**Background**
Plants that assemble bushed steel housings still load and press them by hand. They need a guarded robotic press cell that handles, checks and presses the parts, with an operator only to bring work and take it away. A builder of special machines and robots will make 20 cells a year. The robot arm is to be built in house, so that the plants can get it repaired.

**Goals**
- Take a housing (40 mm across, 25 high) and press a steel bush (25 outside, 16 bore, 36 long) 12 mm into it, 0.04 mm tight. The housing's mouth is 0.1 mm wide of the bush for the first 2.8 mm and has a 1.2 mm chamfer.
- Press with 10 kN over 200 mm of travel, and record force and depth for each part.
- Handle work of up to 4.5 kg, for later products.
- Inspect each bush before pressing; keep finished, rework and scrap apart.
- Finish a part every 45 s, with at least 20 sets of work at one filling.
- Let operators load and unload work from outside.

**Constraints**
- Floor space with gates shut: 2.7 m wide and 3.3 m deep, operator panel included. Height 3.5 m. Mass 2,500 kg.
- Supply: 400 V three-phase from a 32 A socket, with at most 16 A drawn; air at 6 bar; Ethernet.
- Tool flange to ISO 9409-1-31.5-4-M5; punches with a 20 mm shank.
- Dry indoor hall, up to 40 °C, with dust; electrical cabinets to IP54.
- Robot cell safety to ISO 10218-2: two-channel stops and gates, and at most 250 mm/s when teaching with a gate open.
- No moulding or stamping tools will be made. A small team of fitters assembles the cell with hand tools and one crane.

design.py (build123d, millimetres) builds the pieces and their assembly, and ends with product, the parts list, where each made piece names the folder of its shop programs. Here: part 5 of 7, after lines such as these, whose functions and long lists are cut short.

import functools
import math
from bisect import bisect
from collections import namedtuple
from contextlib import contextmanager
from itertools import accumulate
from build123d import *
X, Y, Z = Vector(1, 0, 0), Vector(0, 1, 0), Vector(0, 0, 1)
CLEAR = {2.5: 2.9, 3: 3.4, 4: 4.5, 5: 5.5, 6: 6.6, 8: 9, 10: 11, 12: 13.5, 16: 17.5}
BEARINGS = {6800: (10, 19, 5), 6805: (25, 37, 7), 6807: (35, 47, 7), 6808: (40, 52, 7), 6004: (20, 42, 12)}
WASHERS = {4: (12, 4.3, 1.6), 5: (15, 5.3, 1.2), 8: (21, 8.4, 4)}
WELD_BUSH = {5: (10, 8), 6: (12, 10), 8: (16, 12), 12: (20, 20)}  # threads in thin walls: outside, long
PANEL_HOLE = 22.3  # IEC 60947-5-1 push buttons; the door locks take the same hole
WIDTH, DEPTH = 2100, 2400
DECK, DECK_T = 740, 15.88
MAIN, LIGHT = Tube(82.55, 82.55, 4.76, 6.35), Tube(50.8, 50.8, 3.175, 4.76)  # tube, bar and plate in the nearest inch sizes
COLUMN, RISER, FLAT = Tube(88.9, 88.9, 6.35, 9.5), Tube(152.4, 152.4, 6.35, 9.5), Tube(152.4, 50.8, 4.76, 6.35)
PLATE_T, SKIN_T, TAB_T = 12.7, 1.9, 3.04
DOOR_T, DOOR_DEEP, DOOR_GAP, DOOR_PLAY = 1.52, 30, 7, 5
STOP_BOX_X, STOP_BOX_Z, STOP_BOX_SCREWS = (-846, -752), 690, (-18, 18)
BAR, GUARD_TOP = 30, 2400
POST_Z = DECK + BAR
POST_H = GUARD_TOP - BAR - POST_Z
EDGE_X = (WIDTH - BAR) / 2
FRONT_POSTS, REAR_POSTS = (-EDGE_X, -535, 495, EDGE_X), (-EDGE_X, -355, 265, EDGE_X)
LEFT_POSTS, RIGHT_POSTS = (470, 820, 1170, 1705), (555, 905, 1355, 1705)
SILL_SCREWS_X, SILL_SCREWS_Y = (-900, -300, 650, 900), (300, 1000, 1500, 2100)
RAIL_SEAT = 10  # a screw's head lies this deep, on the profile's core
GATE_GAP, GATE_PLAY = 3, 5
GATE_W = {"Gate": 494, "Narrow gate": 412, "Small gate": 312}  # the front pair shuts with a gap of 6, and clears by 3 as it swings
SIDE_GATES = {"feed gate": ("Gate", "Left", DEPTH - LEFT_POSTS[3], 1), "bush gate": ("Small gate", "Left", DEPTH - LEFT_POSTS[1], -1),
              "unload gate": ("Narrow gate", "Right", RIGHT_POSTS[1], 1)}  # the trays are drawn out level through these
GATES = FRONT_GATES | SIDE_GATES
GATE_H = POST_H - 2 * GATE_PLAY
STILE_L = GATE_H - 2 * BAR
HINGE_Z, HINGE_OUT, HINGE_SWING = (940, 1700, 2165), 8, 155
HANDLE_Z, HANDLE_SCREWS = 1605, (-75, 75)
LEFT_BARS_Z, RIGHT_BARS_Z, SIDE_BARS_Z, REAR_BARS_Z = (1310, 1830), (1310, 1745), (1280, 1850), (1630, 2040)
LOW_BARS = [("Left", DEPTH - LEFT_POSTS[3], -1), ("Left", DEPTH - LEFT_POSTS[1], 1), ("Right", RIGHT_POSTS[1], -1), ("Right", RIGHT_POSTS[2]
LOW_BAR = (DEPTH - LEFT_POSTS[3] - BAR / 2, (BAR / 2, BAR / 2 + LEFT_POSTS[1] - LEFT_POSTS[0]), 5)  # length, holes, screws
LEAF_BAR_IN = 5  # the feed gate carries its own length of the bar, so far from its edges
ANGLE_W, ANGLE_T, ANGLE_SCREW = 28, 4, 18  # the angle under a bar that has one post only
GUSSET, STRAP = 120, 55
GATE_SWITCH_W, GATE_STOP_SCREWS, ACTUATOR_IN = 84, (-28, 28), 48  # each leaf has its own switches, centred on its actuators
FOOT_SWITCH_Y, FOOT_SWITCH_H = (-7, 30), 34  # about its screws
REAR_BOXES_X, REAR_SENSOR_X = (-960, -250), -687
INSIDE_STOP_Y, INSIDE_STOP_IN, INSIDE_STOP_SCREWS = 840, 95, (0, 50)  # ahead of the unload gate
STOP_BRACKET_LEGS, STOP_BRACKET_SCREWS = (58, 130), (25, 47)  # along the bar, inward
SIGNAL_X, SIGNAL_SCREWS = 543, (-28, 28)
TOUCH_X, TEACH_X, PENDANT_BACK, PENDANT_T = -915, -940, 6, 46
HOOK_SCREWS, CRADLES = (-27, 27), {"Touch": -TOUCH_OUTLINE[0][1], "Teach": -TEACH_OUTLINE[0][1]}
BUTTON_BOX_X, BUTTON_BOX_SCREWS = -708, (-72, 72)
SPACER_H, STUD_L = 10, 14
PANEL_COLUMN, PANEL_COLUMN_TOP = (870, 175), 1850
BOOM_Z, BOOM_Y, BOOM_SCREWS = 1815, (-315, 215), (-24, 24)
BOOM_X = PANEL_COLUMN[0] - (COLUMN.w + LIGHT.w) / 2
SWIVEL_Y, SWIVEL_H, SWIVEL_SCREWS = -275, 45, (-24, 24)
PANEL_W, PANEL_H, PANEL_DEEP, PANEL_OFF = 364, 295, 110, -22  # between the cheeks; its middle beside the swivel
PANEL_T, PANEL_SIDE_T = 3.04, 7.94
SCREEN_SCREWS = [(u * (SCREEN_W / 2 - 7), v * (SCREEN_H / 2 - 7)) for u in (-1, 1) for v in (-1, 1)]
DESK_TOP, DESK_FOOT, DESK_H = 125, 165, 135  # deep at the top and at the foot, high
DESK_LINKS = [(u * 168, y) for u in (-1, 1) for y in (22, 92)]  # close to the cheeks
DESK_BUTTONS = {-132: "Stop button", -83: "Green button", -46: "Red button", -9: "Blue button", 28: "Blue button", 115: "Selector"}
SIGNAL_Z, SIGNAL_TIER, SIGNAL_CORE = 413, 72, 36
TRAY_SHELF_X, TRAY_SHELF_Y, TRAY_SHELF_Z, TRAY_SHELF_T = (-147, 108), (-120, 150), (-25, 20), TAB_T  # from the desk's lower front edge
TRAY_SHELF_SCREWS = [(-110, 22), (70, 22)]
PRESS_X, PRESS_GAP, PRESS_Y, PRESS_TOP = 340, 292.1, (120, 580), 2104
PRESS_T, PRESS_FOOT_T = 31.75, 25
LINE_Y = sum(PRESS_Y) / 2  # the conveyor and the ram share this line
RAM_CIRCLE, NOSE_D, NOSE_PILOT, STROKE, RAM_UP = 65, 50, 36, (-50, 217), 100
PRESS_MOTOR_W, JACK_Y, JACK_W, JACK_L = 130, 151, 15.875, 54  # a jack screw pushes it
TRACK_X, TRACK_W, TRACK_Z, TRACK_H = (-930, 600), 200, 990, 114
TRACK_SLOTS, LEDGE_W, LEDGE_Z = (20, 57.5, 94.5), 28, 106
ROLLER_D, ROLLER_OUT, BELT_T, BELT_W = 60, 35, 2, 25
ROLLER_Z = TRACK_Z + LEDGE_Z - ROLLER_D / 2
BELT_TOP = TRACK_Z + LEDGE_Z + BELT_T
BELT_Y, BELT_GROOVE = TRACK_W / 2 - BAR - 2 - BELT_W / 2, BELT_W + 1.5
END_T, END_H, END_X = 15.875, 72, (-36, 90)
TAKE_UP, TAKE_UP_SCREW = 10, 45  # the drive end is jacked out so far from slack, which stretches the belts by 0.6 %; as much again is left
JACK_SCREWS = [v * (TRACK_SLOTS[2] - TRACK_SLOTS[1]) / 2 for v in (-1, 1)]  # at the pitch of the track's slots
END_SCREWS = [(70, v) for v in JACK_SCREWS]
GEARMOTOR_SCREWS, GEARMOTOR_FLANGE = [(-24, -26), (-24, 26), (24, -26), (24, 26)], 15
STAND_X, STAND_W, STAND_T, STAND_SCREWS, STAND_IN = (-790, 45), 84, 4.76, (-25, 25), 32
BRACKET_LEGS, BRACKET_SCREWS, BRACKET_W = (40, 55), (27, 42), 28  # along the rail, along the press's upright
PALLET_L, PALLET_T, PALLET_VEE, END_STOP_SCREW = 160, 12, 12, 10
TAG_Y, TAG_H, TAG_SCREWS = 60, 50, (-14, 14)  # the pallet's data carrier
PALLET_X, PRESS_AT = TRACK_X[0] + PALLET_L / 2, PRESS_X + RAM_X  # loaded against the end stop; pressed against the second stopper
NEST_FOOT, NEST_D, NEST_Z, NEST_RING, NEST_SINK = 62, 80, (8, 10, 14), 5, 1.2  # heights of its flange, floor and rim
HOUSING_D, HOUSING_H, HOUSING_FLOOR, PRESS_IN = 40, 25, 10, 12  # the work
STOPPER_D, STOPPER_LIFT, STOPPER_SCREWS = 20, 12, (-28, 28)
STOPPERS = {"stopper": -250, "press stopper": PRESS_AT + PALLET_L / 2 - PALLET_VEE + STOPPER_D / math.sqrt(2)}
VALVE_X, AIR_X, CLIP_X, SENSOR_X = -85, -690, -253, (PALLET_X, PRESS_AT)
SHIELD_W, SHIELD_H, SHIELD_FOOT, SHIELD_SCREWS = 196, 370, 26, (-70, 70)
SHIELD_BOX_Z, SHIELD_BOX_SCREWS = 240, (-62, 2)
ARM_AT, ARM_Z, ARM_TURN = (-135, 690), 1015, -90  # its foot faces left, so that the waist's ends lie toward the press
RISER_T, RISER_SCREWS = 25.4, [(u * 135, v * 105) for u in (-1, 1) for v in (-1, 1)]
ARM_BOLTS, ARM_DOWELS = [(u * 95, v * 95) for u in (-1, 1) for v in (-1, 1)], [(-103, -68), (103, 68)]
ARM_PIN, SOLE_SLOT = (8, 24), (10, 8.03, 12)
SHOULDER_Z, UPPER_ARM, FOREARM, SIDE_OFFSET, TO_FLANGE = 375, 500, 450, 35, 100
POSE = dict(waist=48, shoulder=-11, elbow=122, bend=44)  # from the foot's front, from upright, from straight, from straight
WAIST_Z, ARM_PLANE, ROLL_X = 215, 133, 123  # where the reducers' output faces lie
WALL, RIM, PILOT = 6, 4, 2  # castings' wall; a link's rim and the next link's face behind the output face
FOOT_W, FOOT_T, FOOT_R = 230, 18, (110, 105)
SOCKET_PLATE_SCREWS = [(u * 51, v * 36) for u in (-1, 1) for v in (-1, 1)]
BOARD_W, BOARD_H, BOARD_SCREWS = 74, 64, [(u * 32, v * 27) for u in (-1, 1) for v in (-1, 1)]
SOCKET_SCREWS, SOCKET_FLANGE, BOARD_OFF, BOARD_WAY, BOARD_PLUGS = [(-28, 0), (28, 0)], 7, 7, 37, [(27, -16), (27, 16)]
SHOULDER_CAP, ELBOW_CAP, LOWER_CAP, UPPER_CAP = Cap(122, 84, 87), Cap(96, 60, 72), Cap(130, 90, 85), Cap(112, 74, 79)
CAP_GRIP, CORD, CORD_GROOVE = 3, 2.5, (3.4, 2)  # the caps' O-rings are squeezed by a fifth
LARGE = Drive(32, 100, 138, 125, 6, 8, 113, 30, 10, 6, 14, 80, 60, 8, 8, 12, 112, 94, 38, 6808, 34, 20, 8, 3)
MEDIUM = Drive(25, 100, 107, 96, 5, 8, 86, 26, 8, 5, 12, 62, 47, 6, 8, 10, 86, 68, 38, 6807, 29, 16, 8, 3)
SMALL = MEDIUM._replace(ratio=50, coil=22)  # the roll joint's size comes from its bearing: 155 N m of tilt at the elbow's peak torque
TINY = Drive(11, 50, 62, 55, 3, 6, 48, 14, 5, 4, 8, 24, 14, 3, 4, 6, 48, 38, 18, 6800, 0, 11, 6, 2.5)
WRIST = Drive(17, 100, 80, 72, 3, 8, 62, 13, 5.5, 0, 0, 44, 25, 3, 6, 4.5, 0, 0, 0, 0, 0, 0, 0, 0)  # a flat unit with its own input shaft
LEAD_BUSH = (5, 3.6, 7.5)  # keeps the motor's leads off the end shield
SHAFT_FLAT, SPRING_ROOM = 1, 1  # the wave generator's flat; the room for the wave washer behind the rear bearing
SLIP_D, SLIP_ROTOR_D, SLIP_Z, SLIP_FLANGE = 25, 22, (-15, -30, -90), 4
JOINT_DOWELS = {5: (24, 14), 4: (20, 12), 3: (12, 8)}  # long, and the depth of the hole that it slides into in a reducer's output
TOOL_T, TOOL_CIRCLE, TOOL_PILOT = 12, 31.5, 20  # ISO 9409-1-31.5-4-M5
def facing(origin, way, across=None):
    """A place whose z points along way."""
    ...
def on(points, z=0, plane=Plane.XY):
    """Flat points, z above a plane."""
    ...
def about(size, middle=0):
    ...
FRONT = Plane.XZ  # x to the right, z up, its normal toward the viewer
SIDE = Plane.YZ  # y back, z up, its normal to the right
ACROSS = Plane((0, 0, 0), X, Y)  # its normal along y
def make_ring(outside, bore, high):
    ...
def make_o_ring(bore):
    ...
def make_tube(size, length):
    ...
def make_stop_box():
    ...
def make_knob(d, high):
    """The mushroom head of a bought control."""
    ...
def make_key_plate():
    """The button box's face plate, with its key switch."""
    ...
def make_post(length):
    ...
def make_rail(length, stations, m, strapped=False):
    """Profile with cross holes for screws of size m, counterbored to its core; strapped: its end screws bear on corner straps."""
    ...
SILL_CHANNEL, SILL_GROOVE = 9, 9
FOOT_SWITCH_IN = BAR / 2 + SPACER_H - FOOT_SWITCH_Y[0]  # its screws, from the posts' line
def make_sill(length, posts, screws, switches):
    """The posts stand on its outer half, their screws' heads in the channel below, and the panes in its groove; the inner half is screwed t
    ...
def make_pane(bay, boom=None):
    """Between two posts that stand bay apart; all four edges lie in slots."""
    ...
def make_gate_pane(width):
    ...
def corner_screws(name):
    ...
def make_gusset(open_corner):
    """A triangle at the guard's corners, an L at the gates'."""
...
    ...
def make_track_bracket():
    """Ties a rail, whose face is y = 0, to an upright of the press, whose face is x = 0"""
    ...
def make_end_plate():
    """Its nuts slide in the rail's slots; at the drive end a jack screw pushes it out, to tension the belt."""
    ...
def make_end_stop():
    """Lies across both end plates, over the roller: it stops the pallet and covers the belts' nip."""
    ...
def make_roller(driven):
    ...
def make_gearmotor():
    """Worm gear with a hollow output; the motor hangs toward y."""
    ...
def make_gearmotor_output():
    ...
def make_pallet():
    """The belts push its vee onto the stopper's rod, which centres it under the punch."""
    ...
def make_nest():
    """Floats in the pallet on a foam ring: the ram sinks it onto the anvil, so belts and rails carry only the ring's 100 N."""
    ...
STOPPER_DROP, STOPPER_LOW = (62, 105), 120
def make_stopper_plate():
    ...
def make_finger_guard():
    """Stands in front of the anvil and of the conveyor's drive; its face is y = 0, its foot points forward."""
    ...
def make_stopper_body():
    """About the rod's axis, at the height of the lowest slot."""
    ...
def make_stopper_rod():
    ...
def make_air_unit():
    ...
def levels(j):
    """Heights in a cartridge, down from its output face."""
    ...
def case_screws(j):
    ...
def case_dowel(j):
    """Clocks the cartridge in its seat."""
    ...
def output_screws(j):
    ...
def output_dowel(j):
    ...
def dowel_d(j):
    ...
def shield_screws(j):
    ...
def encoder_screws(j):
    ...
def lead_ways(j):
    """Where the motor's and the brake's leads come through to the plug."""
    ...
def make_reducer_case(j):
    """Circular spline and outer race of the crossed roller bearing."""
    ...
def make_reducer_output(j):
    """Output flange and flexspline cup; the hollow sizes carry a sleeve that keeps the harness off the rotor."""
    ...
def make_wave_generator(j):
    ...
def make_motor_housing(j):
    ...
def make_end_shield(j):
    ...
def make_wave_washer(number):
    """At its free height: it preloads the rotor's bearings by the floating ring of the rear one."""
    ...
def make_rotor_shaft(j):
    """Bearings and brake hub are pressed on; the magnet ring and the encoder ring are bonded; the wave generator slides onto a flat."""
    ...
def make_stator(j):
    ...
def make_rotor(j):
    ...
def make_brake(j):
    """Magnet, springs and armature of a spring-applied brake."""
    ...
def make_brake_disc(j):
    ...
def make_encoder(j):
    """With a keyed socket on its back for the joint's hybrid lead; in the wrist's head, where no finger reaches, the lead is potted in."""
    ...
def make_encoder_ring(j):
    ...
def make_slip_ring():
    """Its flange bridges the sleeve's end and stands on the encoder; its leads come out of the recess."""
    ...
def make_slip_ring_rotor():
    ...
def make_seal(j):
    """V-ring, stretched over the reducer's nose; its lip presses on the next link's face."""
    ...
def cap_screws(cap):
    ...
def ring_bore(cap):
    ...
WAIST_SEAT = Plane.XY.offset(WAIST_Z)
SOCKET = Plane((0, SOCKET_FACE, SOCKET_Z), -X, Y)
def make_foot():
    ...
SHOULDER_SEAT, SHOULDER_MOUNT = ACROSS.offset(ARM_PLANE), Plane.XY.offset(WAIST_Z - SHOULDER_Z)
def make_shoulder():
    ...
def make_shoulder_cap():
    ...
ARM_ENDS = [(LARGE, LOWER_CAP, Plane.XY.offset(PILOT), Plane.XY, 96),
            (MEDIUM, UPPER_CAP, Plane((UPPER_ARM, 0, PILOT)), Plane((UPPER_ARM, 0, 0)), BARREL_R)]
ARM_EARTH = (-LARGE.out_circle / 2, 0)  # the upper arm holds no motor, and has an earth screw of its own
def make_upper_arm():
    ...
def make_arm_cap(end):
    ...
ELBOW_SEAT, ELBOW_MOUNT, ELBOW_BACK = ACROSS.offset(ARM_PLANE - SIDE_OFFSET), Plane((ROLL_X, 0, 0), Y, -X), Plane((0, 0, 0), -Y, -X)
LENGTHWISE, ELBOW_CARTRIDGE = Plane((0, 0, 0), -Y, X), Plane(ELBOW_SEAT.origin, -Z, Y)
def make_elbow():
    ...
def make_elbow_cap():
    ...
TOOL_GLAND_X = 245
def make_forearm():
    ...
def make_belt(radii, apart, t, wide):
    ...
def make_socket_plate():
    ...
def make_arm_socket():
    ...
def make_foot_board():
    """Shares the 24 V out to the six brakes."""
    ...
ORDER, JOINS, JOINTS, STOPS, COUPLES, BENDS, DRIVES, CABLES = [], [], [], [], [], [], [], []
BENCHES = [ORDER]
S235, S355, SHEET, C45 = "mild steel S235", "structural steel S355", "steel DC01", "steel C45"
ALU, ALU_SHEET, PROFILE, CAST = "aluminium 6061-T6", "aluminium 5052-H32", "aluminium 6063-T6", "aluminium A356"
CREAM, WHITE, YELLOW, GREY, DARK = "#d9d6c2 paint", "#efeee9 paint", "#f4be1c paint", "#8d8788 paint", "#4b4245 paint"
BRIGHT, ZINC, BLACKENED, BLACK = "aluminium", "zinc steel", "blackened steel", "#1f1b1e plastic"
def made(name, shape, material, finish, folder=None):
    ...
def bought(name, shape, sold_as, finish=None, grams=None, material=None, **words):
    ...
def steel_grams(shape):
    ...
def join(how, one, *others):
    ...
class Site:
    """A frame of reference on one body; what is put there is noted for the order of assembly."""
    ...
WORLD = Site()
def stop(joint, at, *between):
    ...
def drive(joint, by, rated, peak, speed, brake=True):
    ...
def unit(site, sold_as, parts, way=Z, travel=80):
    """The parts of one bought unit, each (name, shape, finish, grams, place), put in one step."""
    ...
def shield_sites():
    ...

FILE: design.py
def build_conveyor():
    c = Site(Pos(0, LINE_Y, 0))
    made("Track", make_track(), PROFILE, BRIGHT)
    made("Track stand", make_track_stand(), S235, "#a9a5a0 paint")
    made("Track bracket", make_track_bracket(), S235, "#a9a5a0 paint")
    made("End plate", make_end_plate(), ALU, BRIGHT)
    made("Idler roller", make_roller(False), C45, BLACKENED)
    made("Drive roller", make_roller(True), C45, BLACKENED)
    made("Pallet", make_pallet(), ALU, "#8fa598 paint")
    made("Nest", make_nest(), C45, BLACKENED)
    made("End stop", make_end_stop(), S235, ZINC)
    bought("Nest ring", make_ring(NEST_D - 1, NEST_FOOT + 2, NEST_RING), "foam rubber ring 64x79x5", "black rubber", 3, "EPDM foam")
    made("Stopper plate", make_stopper_plate(), S235, GREY)
    ends = (TRACK_X[0] - ROLLER_OUT, TRACK_X[1] + ROLLER_OUT)
    bought("Conveyor belt", make_belt((ROLLER_D / 2,) * 2, ends[1] - ends[0], BELT_T, BELT_W),
           "conveyor belt 25x2, two polyester plies, 16 N/mm at 1 %, finger-spliced", "#5b5357 rubber", 200, "rubber")
    bought("Gearmotor", make_gearmotor(), "worm gear motor 400 V 90 W 70 rpm 8 N m", "#4f4547 paint", 4800)
    bought("Gearmotor output", make_gearmotor_output(), "worm gear motor 400 V 90 W 70 rpm 8 N m", "steel", 210)
    bought("Stopper", make_stopper_body(), "pallet stop cylinder 20x12, spring return, 6 bar", BRIGHT, 900)
    bought("Stopper rod", make_stopper_rod(), "pallet stop cylinder 20x12, spring return, 6 bar", "chrome", 300)
    bought("Valve block", make_slot_box(about(84), (-100, 12), 20, ((0, 0),)), "two solenoid valves 3/2 with dump valve 24 V 2 W", "#b3ada0 plastic", 350)
    bought("Air unit", make_air_unit(), "filter regulator G1/4 6 bar", "#b9b4ac plastic", 260)
    bought("Pallet sensor", make_slot_box(about(18), (-10, 48), 14, ((0, 0),)), "diffuse light sensor 24 V, range 100 mm", BLACK, 30)
    bought("Work housing", make_work_housing(), "steel housing 40x25", "steel", 185, "steel", prop=True)
    bought("Pallet tag", make_slot_box(about(44), about(14), TAG_H, tuple((u, 0) for u in TAG_SCREWS)), "passive RFID data carrier", "#5a5256 plastic", 30)
    bought("Cable clip", make_slot_box(about(30), about(20), 22, ((0, 0),)), "cable tie mount for slot 6", "#4a4244 plastic", 8, "PA6")
    faces = [c.at(facing((0, side * TRACK_W / 2, 0), Y * side, X * -side)) for side in (-1, 1)]
    low = TRACK_Z + TRACK_SLOTS[0]
    for side in (-1, 1):
        c.put_all("Track stand", [Pos(x, side * TRACK_W / 2, DECK) * Rot(0, 0, 90 + 90 * side) for x in STAND_X])
        c.screws(8, 16, [(x + u, side * (TRACK_W / 2 - STAND_IN), DECK + STAND_T) for x in STAND_X for u in STAND_SCREWS])
    for side, face, start in zip((-1, 1), faces, TRACK_X):
        points = [(-side * x + u, low) for x in STAND_X for u in STAND_SCREWS]
        with c.aside(f"track {side + 1}", X, 1700):
            c.put("Track", facing((start, side * TRACK_W / 2, TRACK_Z), X * -side, Y * -side))
            face.slot_nuts(on(points))
        face.screws(5, 12, on(points, STAND_T))
        for hand in (-1, 1):  # tightened with a pallet centred on the punch's pilot
            x = PRESS_X + hand * (PRESS_GAP / 2 + PRESS_T)
            face.slot_nuts(on([(-side * (x + hand * BRACKET_SCREWS[0]), low)]))
            corner = c.at(facing((x, side * TRACK_W / 2, low), Z * hand * side, X * hand))
            corner.put("Track bracket", way=X + Y, travel=20)
            corner.screws(5, 12, [(BRACKET_SCREWS[0], STAND_T, 0)], -Y)
            corner.washers(5, [(STAND_T, BRACKET_SCREWS[1], 0)], X)
            corner.screws(5, 16, [(STAND_T + WASHERS[5][2], BRACKET_SCREWS[1], 0)], -X)
    rollers, end_stops = [], []
    for x, inward, name, body in zip(ends, (1, -1), ("Idler roller", "Drive roller"), ("idler", "conveyor")):
        rollers.append(c.at(body=body).put(name, facing((x, 0, ROLLER_Z), -Y, X * inward), Z, 100))
        for side in (1, -1):
            site = c.at(facing((x, side * TRACK_W / 2, ROLLER_Z), Y * side, X * inward))
            site.slot_nuts(on(END_SCREWS))
            with site.aside(f"{body} end {side + 1}", Z, 75):
                plate = site.put("End plate")
                inner, outer = site.bearing(6004, 0, body, -Z)
            join("press", outer, plate)
            join("press", inner, rollers[-1])
            site.screws(5, 16, on(END_SCREWS, 8))
            if name == "Drive roller":
                jack = site.at(Pos(END_X[1] + TAKE_UP + JACK_W / 2, 0, 0))
                points = [(0, v) for v in JACK_SCREWS]
                jack.slot_nuts(on(points))
                jack.put("Jack block", facing((0, -JACK_L / 2, JACK_W / 2), Y, Z))
                jack.washers(5, on(points, JACK_W))
                jack.screws(5, 25, on(points, JACK_W + WASHERS[5][2]))
                site.screws(8, TAKE_UP_SCREW, [(END_X[1] + TAKE_UP_SCREW, 0, JACK_W / 2)], -X, sunk=PRESS_T)  # through the press's window
        top = c.at(facing((x, 0, ROLLER_Z + END_H / 2), Z, X * inward))
        end_stops.append(top.put("End stop"))
        top.screws(5, 12, [(END_STOP_SCREW, v * (TRACK_W + END_T) / 2, STAND_T) for v in (-1, 1)])
        c.joint(body, body, Y, (x, 0, ROLLER_Z))
    motor = site.step([site.copy("Gearmotor", Pos(0, 0, END_T)), site.at(body="conveyor").copy("Gearmotor output", Pos(0, 0, END_T))], Z, 55)
    site.screws(5, 25, on(GEARMOTOR_SCREWS, END_T + GEARMOTOR_FLANGE), sunk=50 - GEARMOTOR_FLANGE)
    belts = [c.copy("Conveyor belt", facing((ends[0], side * BELT_Y + BELT_W / 2, ROLLER_Z), -Y, X)) for side in (-1, 1)]
    BENCHES[-1].append({"put": belts, "in_place": "wound"})  # spliced round the rollers with the take-up slack; changed the same way
    front = faces[0]
    for name, x in STOPPERS.items():  # the first holds the pallet back until the ram is up
        under = c.at(Pos(x, 0, low))
        cylinder = under.step([under.copy("Stopper"), under.at(body=name).copy("Stopper rod")], [Z * -110, Y * -300])
        front.at(Pos(x, low, 0)).fit("Stopper plate", [(u, 0) for u in STOPPER_SCREWS], STAND_T, 12)
        under.screws(5, 12, [(u, -TRACK_W / 2 - STAND_T, -v) for u in STOPPER_SCREWS for v in STOPPER_DROP], Y)
        under.joint(name, name, Z, kind="slide", range=[0, STOPPER_LIFT])
        drive(name, cylinder, 150, 170, 100, False)  # 188 N of air, less the spring
    # The sensors look over the rail at the work.
    for name, x, z in [("Valve block", VALVE_X, low), ("Air unit", AIR_X, low), ("Cable clip", CLIP_X, TRACK_Z + TRACK_SLOTS[1]),
                       *(("Pallet sensor", x, TRACK_Z + TRACK_SLOTS[2]) for x in SENSOR_X)]:
        front.at(Pos(x, z, 0)).fit(name, [(0, 0)], 8, 16)
    made("Finger guard", make_finger_guard(), S235, "#3d3437 paint")
    for shield, (name, sold_as) in zip(shield_sites(), (("Force amplifier", "load cell amplifier 24 V"),
                                                        ("Motor switch", "motor isolator 400 V 16 A"))):
        points = tuple((u, SHIELD_BOX_Z) for u in SHIELD_BOX_SCREWS)
        bought(name, make_slot_box(about(96, -30), about(150, SHIELD_BOX_Z), 26, points), sold_as, "#5d5258 plastic", 320)
        face = shield.at(FRONT.offset(TAB_T))
        with shield.aside(name.lower(), -Y, 130):
            shield.put("Finger guard")
            face.put(name)
            face.screws(5, 16, on(points, 8), sunk=18)
            face.nuts(5, on(points, -TAB_T), -Z)
        shield.screws(8, 16, [(u, -SHIELD_FOOT, TAB_T) for u in SHIELD_SCREWS])
    load = c.at(Pos(PALLET_X, 0, BELT_TOP), "pallet")
    pallet = load.put("Pallet")
    load.put("Pallet tag", Pos(0, TAG_Y, PALLET_T))
    load.screws(5, 16, [(u, TAG_Y, PALLET_T + 8) for u in TAG_SCREWS], sunk=TAG_H - 8)
    join("glue", pallet, ring := load.put("Nest ring", Pos(0, 0, NEST_Z[0] - NEST_RING)))
    carried = load.at(body="nest")
    nest = carried.put("Nest")
    join("rests", housing := carried.put("Work housing", Pos(0, 0, NEST_Z[1])), nest)
    bush = load.at(body="bush").put("Work bush", Pos(0, 0, NEST_Z[1] + HOUSING_FLOOR + PRESS_IN))
    travel = TRACK_X[1] - TRACK_X[0] - PALLET_L
    # The controller runs the belts only while the ram is up.
    c.joint("pallet", "pallet", X, (PALLET_X, 0, BELT_TOP), "slide", range=[0, travel], lifts_off=True, after={"ram": RAM_UP})
    # The nest's range is its way down to the anvil; elsewhere on the track the foam would let it sink a little further
    load.joint("nest", "nest", -Z, kind="slide", range=[0, NEST_SINK], lifts_off=True, holds_by="load")
    carried.joint("bush", "bush", -Z, kind="slide", range=[0, PRESS_IN], lifts_off=True, holds_by=[bush, housing])
    for at, end in zip((0, travel), end_stops):
        stop("pallet", at, pallet, end)
    stop("bush", PRESS_IN, bush, housing)
    BENDS.append([ring, nest])
    COUPLES.append({"follows": "idler", "drive": "conveyor", "between": rollers, "belt": belts[0]})
    COUPLES.append({"follows": "conveyor", "drive": "pallet", "between": [rollers[1], pallet], "belt": belts[0]})
    # 8 N m and 70 rpm on a 64 mm belt circle. With 240 N in each span and friction 0.3 the roller passes 420 N to the two belts.
    # This is the belts' pull; they slip under a stopped pallet at about 6 N
    drive("pallet", motor, 250, 400, 235, False)


def guard_walls():
    """Each wall's frame (x along it, y inward), its length, where its posts stand, and where its sill is screwed down."""
    across = lambda xs, sense: tuple(sorted(WIDTH / 2 + sense * x for x in xs))
    return {"Front": (Pos(-WIDTH / 2, BAR / 2), WIDTH, across(FRONT_POSTS, 1), across(SILL_SCREWS_X, 1)),
            "Rear": (Pos(WIDTH / 2, DEPTH - BAR / 2) * Rot(0, 0, 180), WIDTH, across(REAR_POSTS, -1), across(SILL_SCREWS_X, -1)),
            "Right": (Pos(EDGE_X, 0) * Rot(0, 0, 90), DEPTH, RIGHT_POSTS, SILL_SCREWS_Y),
            "Left": (Pos(-EDGE_X, DEPTH) * Rot(0, 0, 270), DEPTH, tuple(sorted(DEPTH - y for y in LEFT_POSTS)),
                     tuple(sorted(DEPTH - y for y in SILL_SCREWS_Y)))}


def latch(gate):
    """Where along its wall a gate is held shut."""
    kind, _, post, hand = GATES[gate]
    return post + hand * (BAR / 2 + GATE_GAP + GATE_W[kind] - ACTUATOR_IN)


def gate_switches(wall):
    return tuple(latch(gate) for gate, (_, name, *_) in GATES.items() if name == wall)


def wall_sizes(name, kind):
    """Length and holes of a wall's "sill", "top rail" or inside "bar"."""
    _, length, posts, screws = guard_walls()[name]
    side = length == DEPTH
    short = {"sill": 2 * BAR * side, "top rail": BAR * side, "bar": BAR if side else 2 * BAR}[kind]
    along = lambda places: tuple(s - short for s in places if short < s < length - short)
    rest = {"sill": (along(screws), along(gate_switches(name))), "top rail": (6, not side), "bar": (5,)}[kind]
    return length - 2 * short, along(posts), *rest


def front_bar_sizes(left):
    a, b = FRONT_POSTS[:2] if left else FRONT_POSTS[2:]
    return b - a + BAR, (BAR / 2, b - a + BAR / 2), 5


def gate_bar_sizes():
    length, screw = GATE_W["Gate"] - 2 * LEAF_BAR_IN, BAR / 2 - LEAF_BAR_IN
    return length, (screw, length - screw), 5


def gate_rail_sizes(kind):
    return GATE_W[kind], (BAR / 2, GATE_W[kind] - BAR / 2), 6


BOOM_IN_PANE = BOOM_X - sum(FRONT_POSTS[2:]) / 2

def build_guard():
    made("Post", make_post(POST_H), PROFILE, BRIGHT)
    made("Corner strap", make_corner_strap(), ALU_SHEET, BRIGHT)
    made("Gusset", make_gusset(False), ALU_SHEET, WHITE)
    walls = {name: (Site(place), *rest) for name, (place, *rest) in guard_walls().items()}
    for name, way in (("Left", X * DEPTH), ("Right", Y * -100), ("Rear", Y * -100), ("Front", Y * -100)):
        site, length, posts, _ = walls[name]
        made(f"{name} sill", make_sill(*wall_sizes(name, "sill")), PROFILE, BRIGHT)
        with site.aside(name.lower() + " wall", [way]):
            site.put(f"{name} sill", facing(((length - wall_sizes(name, "sill")[0]) / 2, BAR / 2, DECK + BAR / 2), X, Y))
            site.put_all("Post", [Pos(s, 0, POST_Z) for s in posts])
            site.screws(6, 45, [(s, 0, DECK + SILL_CHANNEL) for s in posts], Z)
    for site, _, _, screws in walls.values():
        site.screws(8, 45, [(s, BAR, POST_Z) for s in screws])
    bought("Angle", make_angle(), "angle bracket 28x28 for slot 6", BRIGHT, 16, "aluminium")
    made("Low bar", make_rail(*LOW_BAR), PROFILE, BRIGHT)
    for wall, post, hand in LOW_BARS:
        site, length = walls[wall][0], LOW_BAR[0]
        stations = [s for s in LOW_BAR[1] if post + hand * (s - BAR / 2) in guard_walls()[wall][2]]
        end = post + (length - BAR / 2 if hand > 0 else BAR / 2)
        put_bar(site.at(facing((end, BAR / 2, SIDE_BARS_Z[0]), Y, -X)), "Low bar", (length, stations, 5), hand > 0)
        if len(stations) == 1:
            put_angle(site.at(facing((post, BAR / 2, SIDE_BARS_Z[0] - BAR / 2), Y, -X)))
    for name, (site, length, posts, _) in walls.items():
        row = sorted({BAR / 2, *posts, length - BAR / 2})
        for k, (a, b) in enumerate(zip(row, row[1:])):
            if not any(a < s < b for s in gate_switches(name)):
                boom = BOOM_IN_PANE if (name, k) == ("Front", 2) else None
                made(pane := f"Pane {b - a:.0f}" if boom is None else "Boom pane", make_pane(b - a, boom), "PC", "clear")
                join("rests", site.put(pane, facing(((a + b) / 2, 0, POST_Z), -Y, X), Z, 1630), f"{name} sill-1")
    for name, (site, length, posts, _) in walls.items():
        made(f"{name} top rail", make_rail(*wall_sizes(name, "top rail")), PROFILE, BRIGHT)
        site.put(f"{name} top rail", facing(((length - wall_sizes(name, "top rail")[0]) / 2, 0, GUARD_TOP - BAR / 2), X, Y))
        site.screws(6, 45, [(s, 0, GUARD_TOP - RAIL_SEAT) for s in posts if BAR < s < length - BAR], sunk=RAIL_SEAT)
    for x in (-EDGE_X, EDGE_X):
        for y, angle in ((BAR / 2, 0), (DEPTH - BAR / 2, 180)):
            corner = Site(Pos(x, y, GUARD_TOP) * Rot(0, 0, angle))
            corner.fit("Corner strap", [(0, STRAP)], TAB_T, 10, Y)
            corner.screws(6, 45, [(0, 0, TAB_T)])
    for name, heights in (("Right", SIDE_BARS_Z[1:]), ("Left", SIDE_BARS_Z[1:]), ("Rear", REAR_BARS_Z)):
        site, length = walls[name][:2]
        made(f"{name} bar", make_rail(*(sizes := wall_sizes(name, "bar"))), PROFILE, BRIGHT)
        for z in heights:
            put_bar(site.at(facing(((length + sizes[0]) / 2, BAR / 2, z), Y, -X)), f"{name} bar", sizes, True)
    face = Site(FRONT.location)
    for left, x, heights in ((True, FRONT_POSTS[0], LEFT_BARS_Z), (False, FRONT_POSTS[2], RIGHT_BARS_Z)):
        made(name := "Pendant bar" if left else "Panel bar", make_rail(*front_bar_sizes(left)), PROFILE, BRIGHT)
        for z in heights:
            put_bar(face.at(Pos(x - BAR / 2, z, 0)), name, front_bar_sizes(left))
    for x, z, angle in ((-1, DECK, 0), (1, DECK, 90), (1, GUARD_TOP, 180), (-1, GUARD_TOP, 270)):
        put_corner(face.at(Pos(x * WIDTH / 2, z, 0) * Rot(0, 0, angle)), "Gusset")
    screws, sold_as = tuple((u, 0) for u in GATE_STOP_SCREWS), "two-channel gate switch with holding magnets, 500 N, 24 V"
    bought("Gate switch", make_slot_box(about(GATE_SWITCH_W), (-42, 14), 22, screws), sold_as, "#d7d3cf plastic", 420)
    bought("Gate foot switch", make_slot_box(about(GATE_SWITCH_W), FOOT_SWITCH_Y, FOOT_SWITCH_H, screws), sold_as + ", side face", "#8d8689 plastic", 420)
    bought("Gate actuator", make_slot_box(about(56), about(24), SPACER_H, ((0, 0),), 4), "coded armature for a gate switch", "steel", 85, "steel")
    catches = {name: put_gate_switches(walls[wall][0].at(Pos(latch(name), 0, 0)), hand) for name, (_, wall, _, hand) in GATES.items()}
    for name, (kind, wall, post, hand) in GATES.items():
        hang_gate(walls[wall][0], name, kind, post, hand, catches[name])
    made("Stop bracket", make_stop_bracket(), S235, "#a9a5a0 paint")
    bracket, points = Site(Pos(WIDTH / 2 - 2 * BAR, INSIDE_STOP_Y, SIDE_BARS_Z[0]) * Rot(0, 0, 90)), tuple((0, v) for v in INSIDE_STOP_SCREWS)
    bracket.at(ACROSS).slot_nuts([(u, 0, 0) for u in STOP_BRACKET_SCREWS])
    bracket.put("Stop bracket", way=Y)
    bracket.screws(5, 12, [(u, STAND_T, 0) for u in STOP_BRACKET_SCREWS], -Y)
    bought("Inside stop", make_slot_box(about(70), (-12, 158), 30, points), "stop switch with a red push plate, two channels, 24 V", "#c9322b plastic", 260)
    button = bracket.at(facing((0, INSIDE_STOP_IN, 0), -X, -Y))
    button.put("Inside stop")
    button.screws(5, 16, on(points, 8), sunk=22)
    bought("Rear sensor", make_slot_box(about(36), (-56, 10), 20, ((0, 0),)), "diffuse light sensor 24 V, range 2 m", BLACK, 60)
    Site(facing((REAR_SENSOR_X, DEPTH - 2 * BAR, REAR_BARS_Z[0]), -Y, X)).fit("Rear sensor", [(0, 0)], 8, 16, sunk=12)
    bought("Sensor hub", make_slot_box(about(110), about(50), 34, ((0, 0),)), "sensor hub 4 x M12, 24 V", "#4a3f44 plastic", 180)
    for x in REAR_BOXES_X:
        Site(facing((x + 60, DEPTH - 2 * BAR, REAR_BARS_Z[1]), -Y, X)).fit("Sensor hub", [(0, 0)], 8, 16, sunk=26)


def put_bar(site, name, sizes, backward=False):
    """A rail screwed across the faces of posts, from x = 0 on."""
    length, stations, _ = sizes
    points = [(length - s if backward else s, 0) for s in stations]
    site.slot_nuts(on(points), Y)
    site.put(name, facing((length * backward, 0, BAR / 2), -X if backward else X, -Y if backward else Y), Z, 25)
    site.screws(5, 25, on(points, BAR - RAIL_SEAT), sunk=RAIL_SEAT)


def put_angle(site):
    under = site.at(facing((0, 0, BAR / 2), -Y, X))
    under.slot_nuts([(0, 0, 0)])
    site.fit("Angle", [(0, -ANGLE_SCREW)], ANGLE_T, 10, Y)
    under.screws(5, 10, [(0, 0, ANGLE_T)], standard="ISO7380")


def put_corner(site, name):
    for k, along in enumerate((X, Y)):
        site.slot_nuts(on(corner_screws(name)[k::2]), along)
    site.put(name)
    site.screws(5, 10, on(corner_screws(name), TAB_T), standard="ISO7380")


def put_gate_switches(site, hand):
    """A leaf shuts against a switch of its own at its head and one at its foot: each holds and senses that corner, so the leaf can't be twisted open."""
    lintel, points = site.at(facing((0, BAR / 2, GUARD_TOP - BAR / 2), Y, -X)), [(u, 0) for u in GATE_STOP_SCREWS]
    lintel.slot_nuts(on(points))
    lintel.put_all("Spacer", [Pos(p) for p in on(points)])
    head = lintel.put("Gate switch", Pos(0, 0, SPACER_H))
    lintel.screws(5, 25, on(points, SPACER_H + 8), sunk=30)
    sill = site.at(Pos(0, FOOT_SWITCH_IN, POST_Z))
    foot = sill.put("Gate foot switch", way=[Z * 60, X * -60 * hand, Y * -150])
    sill.screws(5, 16, on(points, 8), sunk=FOOT_SWITCH_H - 8)
    return foot, head


def put_hinge(pin, leaf):
    """A hinge about z, screwed on toward y; its half at +x moves with the body leaf."""
    halves = [(pin, -HINGE_SCREW, "Post leaf"), (pin.at(body=leaf), HINGE_SCREW, "Gate leaf")]
    pin.step([site.copy(half) for site, _, half in halves], -Y)
    for site, u, _ in halves:
        site.screws(5, 16, [(u, 0, 0)], Y, "ISO7380")


def hang_gate(wall, name, kind, post, hand, catches):
    """A gate on the post that stands so far along a wall; hand 1 hinges it at -x."""
    width, x, low = GATE_W[kind], post + hand * HINGE_SCREW, POST_Z + GATE_PLAY
    made("Gate stile", make_post(STILE_L), PROFILE, BRIGHT)
    made(f"{kind} rail", make_rail(*gate_rail_sizes(kind)), PROFILE, BRIGHT)
    made(f"{kind} pane", make_gate_pane(width), "PC", "clear")
    made("Gate corner", make_gusset(True), ALU_SHEET, WHITE)
    made("Handle plate", make_handle_plate(), ALU_SHEET, WHITE)
    bought("Handle", make_handle(), "offset bow handle 150", BLACK, 110, "PA6")
    gate = wall.at(Pos(x + hand * (GATE_GAP + width) / 2, 0, low), name)
    face, stiles = gate.at(FRONT.offset(BAR / 2)), [u * (width - BAR) / 2 for u in (-1, 1)]
    with gate.aside(name, -Y, 100):
        gate.put_all("Gate stile", [Pos(u, 0, BAR) for u in stiles])
        for z, way in ((0, Z), (GATE_H, -Z)):
            if z:
                join("rests", gate.put(f"{kind} pane", facing((0, 0, BAR), -Y, X), Z, GATE_H), rail)
            rail = gate.put(f"{kind} rail", facing((-width / 2, 0, z + way.Z * BAR / 2), X, Y * -way.Z), -way)
            gate.screws(6, 45, [(u, 0, z + way.Z * RAIL_SEAT) for u in stiles], way, sunk=RAIL_SEAT)
        for u, z, angle in ((-1, 0, 0), (1, 0, 90), (1, GATE_H, 180), (-1, GATE_H, 270)):
            put_corner(face.at(Pos(u * width / 2, z, 0) * Rot(0, 0, angle)), "Gate corner")
        grip, points = face.at(Pos(hand * stiles[1], HANDLE_Z - low, 0) * Rot(0, 0, 90 + 90 * hand)), [(0, v) for v in HANDLE_SCREWS]
        grip.slot_nuts(on(points), Y)
        grip.put("Handle plate")
        grip.put("Handle", Pos(0, 0, TAB_T))
        grip.screws(5, 16, on(points, TAB_T + 5))
        actuators = [gate.at(facing((hand * (width / 2 - ACTUATOR_IN), BAR / 2, z), Y, -X)).fit("Gate actuator", [(0, 0)], 4, 10, sunk=6)
                     for z in (BAR / 2, GATE_H - BAR / 2)]
        if name == "feed gate":
            made("Gate bar", make_rail(*(sizes := gate_bar_sizes())), PROFILE, BRIGHT)
            put_bar(gate.at(facing((sizes[0] / 2, BAR / 2, SIDE_BARS_Z[0] - low), Y, -X)), "Gate bar", sizes, True)
    for z in HINGE_Z:
        pin = wall.at(Pos(x, -BAR / 2 - HINGE_OUT, z) * Rot(0, 90 - 90 * hand, 0))
        for site, u in ((pin, -HINGE_SCREW), (pin.at(body=name), HINGE_SCREW)):
            site.at(FRONT.offset(-HINGE_OUT)).slot_nuts([(u, 0, 0)], Y)
        put_hinge(pin, name)
    # The hinges have no stop of their own: a little past 100 a front gate meets the bars beside it, and a side gate folds back to 155
    wall.joint(name, name, Z * -hand, (x, -BAR / 2 - HINGE_OUT, HINGE_Z[1]), range=[0, HINGE_SWING if name in SIDE_GATES else 100])
    for actuator, catch in zip(actuators, catches):
        stop(name, 0, actuator, catch)


def build_controls():
    face, top = Site(FRONT.offset(BAR).location), PENDANT_BACK + PENDANT_T
    red = "#d9372a plastic"
    pendants = [("Touch", "touch pendant with stop and enabling switch 24 V", TOUCH_X, LEFT_BARS_Z[1],
                 [("Touch pendant screen", make_patch(about(140), about(112), 1), "#363357 plastic", 60, Pos(-2, -92, top)),
                  ("Touch pendant stop", make_knob(30, 18), red, 15, Pos(90, -10, top))]),
                ("Teach", "teach pendant with stop and enabling switch 24 V", TEACH_X, LEFT_BARS_Z[0],
                 [("Teach pendant screen", make_patch(about(78), about(74), 1), "#6f7a74 plastic", 40, Pos(4, 72, top)),
                  ("Teach pendant stop", make_knob(32, 18), red, 15, Pos(70, 104, top))])]
    for name, sold_as, x, z, parts in pendants:
        made(name + " cradle", make_cradle(CRADLES[name]), S235, BLACKENED)
        hook = face.at(Pos(x, z, 0))
        cradle = hook.fit(name + " cradle", [(u, 0) for u in HOOK_SCREWS], TAB_T, 10)
        body = (name + " pendant", make_pendant(name == "Touch"), "#2f2630 plastic", 1225, Location())
        join("rests", unit(hook.at(Pos(0, 0, TAB_T)), sold_as, [body, *parts], Y, 60)[0], cradle)
    box, points = face.at(Pos(BUTTON_BOX_X, LEFT_BARS_Z[0], 0)), tuple((u, 0) for u in BUTTON_BOX_SCREWS)
    box.slot_nuts(on(points))
    unit(box, "button box with stop and two-channel mode key switch 24 V", [
        ("Button box", make_slot_box(about(174), about(140), 44, points), "#ecebe0 plastic", 500, Location()),
        ("Button box plate", make_key_plate(), "#443a36 plastic", 35, Pos(0, -6, 44)),
        ("Button box collar", make_patch(about(46), about(46), 2, 22), "#e8b71c plastic", 3, Pos(22, -4, 45.5)),
        ("Button box stop", make_knob(34, 24), red, 20, Pos(22, -4, 47.5))])
    box.screws(5, 16, on(points, 8), sunk=36)
    for x, name, colour, d in zip(STOP_BOX_X, ("Reset", "Stop"), ("#d9b21c plastic", "#c9322b plastic"), (26, 36)):
        box = Site(Pos(x, 0, STOP_BOX_Z))
        unit(box, "stop or reset button in a box, 24 V", [("Stop box", make_stop_box(), "#e4e1d3 plastic", 160, Location()),
                                                          (name + " box knob", make_knob(d, 0.7 * d), colour, 20, Pos(0, -27, 46))], -Y)
        box.screws(4, 16, [(0, -6, v) for v in STOP_BOX_SCREWS], Y, sunk=44)
    roof, points = Site(Pos(SIGNAL_X, BAR / 2, GUARD_TOP)), [(u, 0) for u in SIGNAL_SCREWS]
    lenses = {"green": "#4f7442", "amber": "#eeaa2e", "red": "#d0382e"}
    roof.slot_nuts(on(points))
    unit(roof, "signal tower 24 V 6 W", [("Signal pole", make_signal_pole(), "#e2dfcd plastic", 480, Location()),
                                         *((f"Signal {name} lens", make_signal_lens(), colour + " plastic", 90, Pos(0, 0, SIGNAL_Z + k * SIGNAL_TIER))
                                           for k, (name, colour) in enumerate(lenses.items()))])
    roof.screws(5, 16, on(points, 8))


def panel_sites():
    pivot = Site(Pos(BOOM_X, SWIVEL_Y, BOOM_Z - LIGHT.h / 2 - SWIVEL_H))
    panel = pivot.at(Pos(PANEL_OFF, -PANEL_DEEP / 2, 0), "panel")
    return pivot, panel, panel.at(Pos(0, PANEL_DEEP, -PANEL_H - DESK_GAP))


def build_panel():
    light = "#e3e1d8 paint"
    made("Boom", make_boom(), S235, light)
    for name, shape in {"Panel wrap": make_panel_wrap(), "Panel cheek": make_panel_cheek(False), "Panel back": make_panel_back(PANEL_H),
                        "Panel yoke": make_panel_yoke(), "Desk wrap": make_desk_wrap(),
                        "Desk cheek": make_panel_cheek(True), "Desk back": make_panel_back(DESK_H)}.items():
        made(name, shape, ALU_SHEET, light)
    made("Keyboard shelf", make_keyboard_shelf(), S235, light)
    made("Desk plate", make_desk_plate(), ALU_SHEET, "#6d6870 paint")
    for name in ("Swivel head", "Swivel flange"):
        bought(name, make_swivel(name == "Swivel head"), "panel swivel coupling with friction brake and stops at 30 degrees each way", light, 380, "aluminium")
    for m in (6, 12):
        bought(f"Crush sleeve M{m}", sleeve := make_ring(WELD_BUSH[m][0], CLEAR[m], LIGHT.w), f"steel spacer tube for M{m}", "steel",
               steel_grams(sleeve), S235)
    bought("Stop collar", make_ring(50, PANEL_HOLE, 1), "stop button collar 50", "#e8b71c plastic", 2, "PVC")
    bought("Tube plug", make_tube_plug(), "square tube plug 50.8", "#d9d7ce plastic", 12, "PE")
    bought("Legend plate", make_patch(about(27), about(17), 1, 1), "legend plate 27x17", "white plastic", 0.6, "ABS")
    heads = [(BOOM_X - LIGHT.w / 2, PANEL_COLUMN[1] + v, BOOM_Z) for v in BOOM_SCREWS]
    with WORLD.aside("boom", -Y, 560):
        boom = WORLD.put("Boom", facing((BOOM_X, BOOM_Y[0], BOOM_Z), Y, -X))
        join("weld", boom, *WORLD.put_all("Crush sleeve M12", [facing(p, X) for p in heads], -X))
        join("weld", boom, *WORLD.put_all("Crush sleeve M6", [Pos(BOOM_X, SWIVEL_Y + v, BOOM_Z - LIGHT.h / 2) for v in SWIVEL_SCREWS]))
        join("press", boom, WORLD.put("Tube plug", facing((BOOM_X, BOOM_Y[0], BOOM_Z), -Y, X), -Y))
        WORLD.grommet(*PANEL_GROMMET, Pos(BOOM_X, SWIVEL_Y, BOOM_Z + LIGHT.h / 2 + 2 - PANEL_GROMMET[2]), boom)
        WORLD.grommet(*PANEL_GROMMET, Pos(BOOM_X, SWIVEL_Y, BOOM_Z - LIGHT.h / 2), boom, -Z)
    WORLD.screws(12, 70, heads, X)
    pivot, panel, desk = panel_sites()
    housings = [(panel.at(Pos(0, PANEL_DEEP, 0)), panel, "Panel", PANEL_H), (desk, desk, "Desk", DESK_H)]
    with pivot.aside("panel", -Y, 300):
        for rear, site, name, _ in housings:
            with site.aside(name.lower() + " housing", -Z):
                wrap = site.put(name + " wrap")
                yoke = [site.put("Panel yoke", Pos(0, 0, -PANEL_T - PANEL_SIDE_T), Y, 120)] if name == "Panel" else []
                join("weld", wrap, *yoke)
                for x in (-PANEL_W / 2 - PANEL_SIDE_T, PANEL_W / 2):
                    join("weld", rear.put(name + " cheek", SIDE.offset(x), X * x), wrap, *yoke)
            if name == "Panel":
                panel.put_all("Spacer", [Pos(p) for p in on(DESK_LINKS, -PANEL_H - DESK_GAP)], -Z)
                panel.grommet(*PANEL_GROMMET, Pos(-PANEL_OFF, PANEL_DEEP / 2, -PANEL_GROMMET[2]), wrap, -Z)
                panel.grommet(*PANEL_GROMMET, Pos(0, DESK_LINK_Y, -PANEL_H - DESK_GAP - PANEL_T), wrap, -Z)
        below, above = -PANEL_H - DESK_GAP - PANEL_T, PANEL_T - PANEL_H
        panel.washers(5, on(DESK_LINKS, below), -Z)
        panel.screws(5, 25, on(DESK_LINKS, below - WASHERS[5][2]), Z)
        panel.washers(5, on(DESK_LINKS, above))
        panel.nuts(5, on(DESK_LINKS, above + WASHERS[5][2]), Z)
        coupling = pivot.step([pivot.copy("Swivel head"), pivot.at(body="panel").copy("Swivel flange")])
        pivot.at(body="panel").screws(6, 25, [(u, 0, -PANEL_T - PANEL_SIDE_T) for u in SWIVEL_SCREWS], Z)
        screen = panel.at(Pos(0, 0, -PANEL_H / 2) * FRONT.location)
        unit(screen, "operator terminal with touch display 24 V 30 W", [
            ("Screen", make_screen(), "#524c55 plastic", 2630, Location()),
            ("Screen frame", make_patch((-142, 88), (-66, 92), 1), "#b9b6b8 plastic", 40, Pos(0, 0, 6)),
            ("Screen glass", make_patch((-126, 74), (-42, 72), 0.6, 1), "#0e0c0c plastic", 60, Pos(0, 0, 7)),
            ("Screen keypad", make_keypad(), "#cfd0cf plastic", 15, Pos(119, 2, 6))])
        screen.screws(4, 16, on(SCREEN_SCREWS, 6))
        screen.nuts(4, on(SCREEN_SCREWS, -PANEL_T), -Z)
        slope = desk.at(desk_face())
        join("glue", slope.put("Desk plate"), *slope.put_all("Legend plate", [Pos(u, 29, DOOR_T) for u in list(DESK_BUTTONS)[1:5]]))
        slope.put("Stop collar", Pos(min(DESK_BUTTONS), 0, DOOR_T))
        for (u, name), head, colour in zip(DESK_BUTTONS.items(), ("mushroom", "flush", "flush", "flush", "flush", "selector"),
                                           ("#d9372a", "#4f6f60", "#e0604c", "#4d4680", "#4d4680", "#211c20")):
            bought(name, make_button(head), f"{name.lower()} 22 mm, 24 V 2 A", colour + " plastic", 45)
            slope.put(name, Pos(u, 0, DOOR_T + (head == "mushroom")))
        slope.put_all("Ring nut", [Pos(u, 0, -PANEL_T - 5) * Rot(0, 0, 30) for u in DESK_BUTTONS], -Z, 42)
        shelf = desk.at(Pos(0, -DESK_FOOT, -DESK_H))
        shelf.put("Keyboard shelf", way=-Z)
        shelf.screws(5, 16, on(TRAY_SHELF_SCREWS, -TRAY_SHELF_T), Z, "ISO7380")
        shelf.nuts(5, on(TRAY_SHELF_SCREWS, PANEL_T), Z)
        for rear, _, name, high in housings:
            rear.put(name + " back", facing((0, 0, 0), Y, -X), Y)
            rear.screws(4, 10, [(u * (PANEL_W + PANEL_SIDE_T) / 2, SKIN_T, v) for u in (-1, 1) for v in back_screws(high)], -Y, "ISO7380")
    pivot.screws(6, 65, [(0, v, SWIVEL_H + LIGHT.h) for v in SWIVEL_SCREWS])
    pivot.joint("panel", "panel", Z, range=[-30, 30], holds_by=coupling)  # the end stops are inside the coupling


# Size name, motor, and grams of reducer case, output, wave generator, stator, rotor and brake
CARTRIDGES = {LARGE: ("Large", "750 W 3.2 N m", (1650, 1150, 400, 850, 300, 520)), MEDIUM: ("Medium", "400 W 1.4 N m", (750, 560, 190, 430, 130, 260)),
              SMALL: ("Small", "200 W 0.6 N m", (750, 550, 190, 250, 70, 260)), TINY: ("Tiny", "50 W 0.12 N m", (130, 50, 20, 55, 15, 45)),
              WRIST: ("Wrist", "", (260, 120, 90))}


def reducer(seat, output, rotor, j, way):
    size, _, grams = CARTRIDGES[j]
    parts = zip(("reducer", "reducer output", "wave generator"), (make_reducer_case, make_reducer_output, make_wave_generator), grams,
                (seat, output, rotor))
    labels = []
    for name, make, weight, site in parts:
        bought(f"{size} {name}", make(j), f"strain wave reducer {j.size}-{j.ratio}, {size.lower()}, sealed, with crossed roller bearing", "steel",
               weight, "steel")
        labels.append(site.copy(f"{size} {name}"))
    return seat.step(labels, way, 160)


def clock_link(output, j, into):
    """The dowel that slides into a reducer's output. It is pressed into the bare link, down to an anvil behind the pad, so no bearing takes the force."""
    output.dowels(dowel_d(j), JOINT_DOWELS[dowel_d(j)][0], on(output_dowel(j), j.grip), -Z, into)


def clock_case(seat, j, into, way=Z):
    """The dowel that a reducer's case goes onto; it ends within the case's flange."""
    length = JOINT_DOWELS[dowel_d(j)][0]
    seat.dowels(dowel_d(j), length, on(case_dowel(j), -j.nose_l - 1 - length if way == Z else length - j.nose_l - j.flange_t), way, into)


def put_slip_ring(seat, output, sleeve):
    """A rubber collar in the sleeve holds its rotor with the elbow, and puts no side load on its bearings."""
    sold_as = "capsule slip ring 25, 440 V: 12 rings of 5 A and 16 for signals, with plugged leads"
    bought("Slip ring", make_slip_ring(), sold_as, BLACK, 70)
    bought("Slip ring rotor", make_slip_ring_rotor(), sold_as, "steel", 25)
    with seat.aside("slip ring", -Z, 110):
        _, turning_part = seat.step([seat.copy("Slip ring"), output.copy("Slip ring rotor")])
        join("press", sleeve, output.grommet(SMALL.bore - 3, SLIP_ROTOR_D - 0.6, 10, Pos(0, 0, SLIP_Z[0] - 12), turning_part))


def standard_length(least):
    return next(n for n in (12, 16, 25) if n >= least)


def cartridge(name, link, seat, output, j, sense, rated, peak, speed):
    """Builds one joint's drive on the bench and screws it into its seat in link. sense: 1 if the output carries the outer link."""
    (size, motor, grams), z, wide = CARTRIDGES[j], levels(j), BEARINGS[j.bearing][2]
    rotor = seat.at(body=name + " rotor")
    like = MEDIUM if j is SMALL else j  # behind its shorter motor the roll joint has the elbow's parts
    shared, nearer, outlet = CARTRIDGES[like][0], Pos(0, 0, like.coil - j.coil), "potted lead" if j is TINY else "socket"
    made(f"{size} motor housing", make_motor_housing(j), ALU, BRIGHT)
    made(f"{shared} end shield", make_end_shield(like), ALU, BRIGHT)
    made(f"{size} rotor shaft", make_rotor_shaft(j), "alloy steel 42CrMo4", "steel")
    bought(f"{size} stator", make_stator(j), sold_as := f"frameless servo motor {j.stator}, {motor}", "copper", grams[3])
    bought(f"{size} rotor", make_rotor(j), sold_as, "steel", grams[4])
    bought(f"{shared} brake", make_brake(like), sold_as := f"spring-applied brake {j.stator}, 24 V", BLACKENED, grams[5])
    bought(f"{shared} brake disc", make_brake_disc(like), sold_as, "steel", grams[5] // 8)
    bought(f"{shared} encoder", make_encoder(like), sold_as := f"safety-rated multi-turn absolute encoder {j.stator}, with {outlet}", BLACK, j.stator // 2 + 5)
    bought(f"{shared} encoder ring", make_encoder_ring(like), sold_as, "steel", j.stator // 10)
    bought(washer := f"Wave washer {BEARINGS[j.bearing][1]}", spring := make_wave_washer(j.bearing), f"wave washer for bearing {j.bearing}", "steel",
           steel_grams(spring), "spring steel", flexible=True)
    clock_case(seat, j, link)
    with seat.aside(name + " cartridge", Z, 170):
        housing = seat.put(f"{size} motor housing")
        stator = seat.put(f"{size} stator", way=-Z)
        with seat.aside(name + " rotor", -Z, 130):  # the bearings are pressed on by their inner rings; their outer rings slide in
            shaft = rotor.put(f"{size} rotor shaft")
            magnets = rotor.put(f"{size} rotor", way=-Z, travel=100)
            front = seat.bearing(j.bearing, z.front_bearing - wide, rotor.body)
            rear = seat.bearing(j.bearing, z.rear_bearing - wide, rotor.body, -Z)
        seat.put(washer, Pos(0, 0, z.rear_bearing - wide - SPRING_ROOM), -Z)
        shield = seat.put(f"{shared} end shield", nearer, -Z)
        seat.grommet(*LEAD_BUSH, Pos(*lead_ways(j)[0], z.shield), shield, -Z)
        brake = seat.step([seat.copy(f"{shared} brake", nearer), rotor.copy(f"{shared} brake disc", nearer)], -Z)
        seat.screws(j.small, 12 if j is TINY else 16, on(shield_screws(j), z.shield - 3), Z)
        encoder = seat.step([seat.copy(f"{shared} encoder", nearer), rotor.copy(f"{shared} encoder ring", nearer)], -Z)
        case, flange, generator = reducer(seat, output, rotor, j, Z)
        if j is SMALL:
            put_slip_ring(seat, output, flange)
        over = SLIP_FLANGE * (j is SMALL)
        seat.screws(j.small, 12 + over, on(encoder_screws(j), z.encoder - over), Z)
    seat.screws(j.bolt, standard_length(j.flange_t + j.seat_t + 1.5 * j.bolt), on(case_screws(j), -j.nose_l))
    if j is not TINY:
        bought(f"{shared} seal", make_seal(j), f"V-ring {j.nose}", "black rubber", j.nose // 12, "rubber NBR")
        join("press", case, seat.put(f"{shared} seal", travel=30))
    join("glue", housing, stator, front[1])
    join("glue", shaft, magnets, encoder[1])
    join("glue", shaft, generator)  # the flat carries the torque; a weak retaining compound keeps it from fretting, and lets the reducer come off
    join("press", shaft, front[0], rear[0], brake[1])
    seat.joint(name + " rotor", rotor.body, Z)
    COUPLES.append({"follows": name + " rotor", "drive": name, "ratio": -sense * j.ratio, "between": [generator, flange], "unit": True})
    drive(name, [stator, magnets], rated, peak, speed)


def screw_to_output(site, j):
    site.screws(j.out_bolt, standard_length(j.grip + 1.25 * j.out_bolt), on(output_screws(j), j.grip))


def close_cap(site, name, cap, plane):
    bought(ring := f"O-ring {ring_bore(cap)}x{CORD}", make_o_ring(ring_bore(cap)), ring, "black rubber", 1.5, "rubber NBR")
    site.put(ring, plane.offset(cap.seat + CORD_GROOVE[1] - CORD / 2), plane.z_dir)
    site.put(name, way=plane.z_dir)
    site.screws(4, 8, on(cap_screws(cap), cap.seat + CAP_GRIP, plane), -plane.z_dir, sunk=25)


def arm_sites():
    """A site on each link, from the foot out."""
    foot = Site(Pos(*ARM_AT, ARM_Z) * Rot(0, 0, ARM_TURN))
    shoulder = foot.at(Pos(0, 0, SHOULDER_Z) * Rot(0, 0, POSE["waist"] - 90), "shoulder")
    swing = shoulder.at(Rot(0, POSE["shoulder"], 0), "upper arm")
    elbow = swing.at(Pos(0, SIDE_OFFSET, UPPER_ARM) * Rot(0, POSE["elbow"] - 90, 0), "elbow")
    wrist = elbow.at(Pos(FOREARM, 0, 0), "forearm")
    head = wrist.at(Rot(0, POSE["bend"] + 90, 0), "wrist head")
    return foot, shoulder, swing.at(facing((0, ARM_PLANE - PILOT, 0), Y,
                                           Z)), elbow, elbow.at(body="forearm"), wrist, head, head.at(Pos(0, 0, TO_FLANGE - TOOL_T), "tool")

def build_arm():
    """Every screw in the arm and on the ram goes in with medium threadlocker. The sealant under the socket plate isn't drawn"""
    foot, shoulder, upper, elbow, forearm, wrist, head, tool = arm_sites()
    for name, shape in {"Foot": make_foot(), "Shoulder": make_shoulder(), "Upper arm": make_upper_arm(), "Elbow": make_elbow(),
                        "Forearm": make_forearm()}.items():
        made(name, shape, CAST, YELLOW)
    for name, shape in {"Shoulder cap": make_shoulder_cap(), "Lower arm cap": make_arm_cap(0), "Upper arm cap": make_arm_cap(1),
                        "Elbow cap": make_elbow_cap()}.items():
        made(name, shape, "PA12", YELLOW)
    made("Riser foot", make_riser_foot(), S235, DARK)
    made("Riser", make_tube(RISER, RISER_L), S235, DARK)
    made("Riser top", make_riser_top(), S235, DARK)
    made("Socket plate", make_socket_plate(), S235, BLACKENED)
    made("Foot board", make_foot_board(), "FR4", "green")
    bought("Arm socket", make_arm_socket(), "keyed hybrid socket with plug and earthed metal shell, 400 V 16 A and signals", GREY, 240)
    bought("Board spacer", make_ring(6, 3.2, BOARD_OFF), "nylon spacer 3.2x6x7", "white plastic", 0.2, "PA6")
    riser = Site(Pos(*ARM_AT, 0))
    with riser.aside("riser"):
        base = riser.put("Riser foot", Pos(0, 0, DECK))
        join("weld", riser.put("Riser", Pos(0, 0, DECK + RISER_T)), base, top := riser.put("Riser top", Pos(0, 0, ARM_Z - RISER_T) * Rot(0, 0, ARM_TURN)))
    riser.screws(12, 40, on(RISER_SCREWS, DECK + RISER_T))
    foot.dowels(*ARM_PIN, on(ARM_DOWELS, -14), Z, top)
    link = foot.put("Foot")
    foot.screws(12, 40, on(ARM_BOLTS, FOOT_T - 2))
    hatch = foot.at(SOCKET)
    with hatch.aside("socket plate"):
        hatch.put("Socket plate")
        hatch.put("Arm socket", Pos(0, 0, TAB_T))
        hatch.screws(4, 16, on(SOCKET_SCREWS, TAB_T + SOCKET_FLANGE))
        hatch.nuts(4, on(SOCKET_SCREWS), -Z)
        hatch.put_all("Board spacer", [Pos(p) for p in on(BOARD_SCREWS, -BOARD_OFF)], -Z)
        hatch.put("Foot board", facing((0, 0, -BOARD_OFF), -Z, X), -Z)
        hatch.screws(3, 12, on(BOARD_SCREWS, -BOARD_OFF - 1.6), Z)
    hatch.screws(4, 10, on(SOCKET_PLATE_SCREWS, TAB_T), standard="ISO7380")

    cartridge("waist", link, foot.at(WAIST_SEAT), shoulder.at(SHOULDER_MOUNT), LARGE, 1, 178, 433, 270)
    with shoulder.aside("pinned shoulder", Z, 60):
        clock_link(shoulder.at(SHOULDER_MOUNT), LARGE, link := shoulder.put("Shoulder"))
    screw_to_output(shoulder.at(SHOULDER_MOUNT), LARGE)
    cartridge("shoulder", link, shoulder.at(SHOULDER_SEAT), upper.at(ARM_ENDS[0][2]), LARGE, 1, 178, 433, 270)
    with upper.aside("pinned upper arm", Z, 60):
        link = upper.put("Upper arm")
        for j, _, output, *_ in ARM_ENDS:
            clock_link(upper.at(output), j, link)
    screw_to_output(upper.at(ARM_ENDS[0][2]), LARGE)
    upper.screws(4, 8, on([ARM_EARTH], PILOT + LARGE.grip))
    with elbow.aside("elbow and forearm", -Y, 100):
        forearm.grommet(8, 4, 12, Pos(TOOL_GLAND_X, 0, -59), link := forearm.put("Forearm"), -Z)
        cartridge("roll", link, forearm.at(ELBOW_MOUNT), elbow.at(ELBOW_MOUNT), SMALL, -1, 21, 44, 670)
        with elbow.aside("pinned elbow", -X, 60):
            clock_link(elbow.at(ELBOW_MOUNT), SMALL, link := elbow.put("Elbow"))
        screw_to_output(elbow.at(ELBOW_MOUNT), SMALL)
        cartridge("elbow", link, elbow.at(ELBOW_CARTRIDGE), upper.at(ARM_ENDS[1][2]), MEDIUM, -1, 87, 204, 335)
    screw_to_output(upper.at(ARM_ENDS[1][2]), MEDIUM)
    build_wrist(wrist, head, tool)
    close_cap(shoulder, "Shoulder cap", SHOULDER_CAP, Plane.XY)
    close_cap(elbow, "Elbow cap", ELBOW_CAP, ELBOW_BACK)
    for name, (_, cap, _, plane, _) in zip(("Lower arm cap", "Upper arm cap"), ARM_ENDS):
        close_cap(upper, name, cap, plane)
    # The arm's own ranges. In this cell the controller's zones keep it off the press, the conveyor, the reader and the guard.
    from_pose = lambda name, low, high: [low - POSE.get(name, 0), high - POSE.get(name, 0)]
    foot.joint("waist", "shoulder", Z, (0, 0, WAIST_Z), range=from_pose("waist", -180, 180))
    shoulder.joint("shoulder", "upper arm", Y, (0, ARM_PLANE, 0), range=from_pose("shoulder", -127, 127))
    upper.joint("elbow", "elbow", Z, (UPPER_ARM, 0, 0), range=from_pose("elbow", -142, 142))
    elbow.joint("roll", "forearm", X, (ROLL_X, 0, 0), range=from_pose("roll", -270, 270))
    wrist.joint("bend", "wrist head", Y, range=from_pose("bend", -122, 133))
    head.joint("flange", "tool", Z, (0, 0, TO_FLANGE - TOOL_T), range=from_pose("flange", -270, 270))
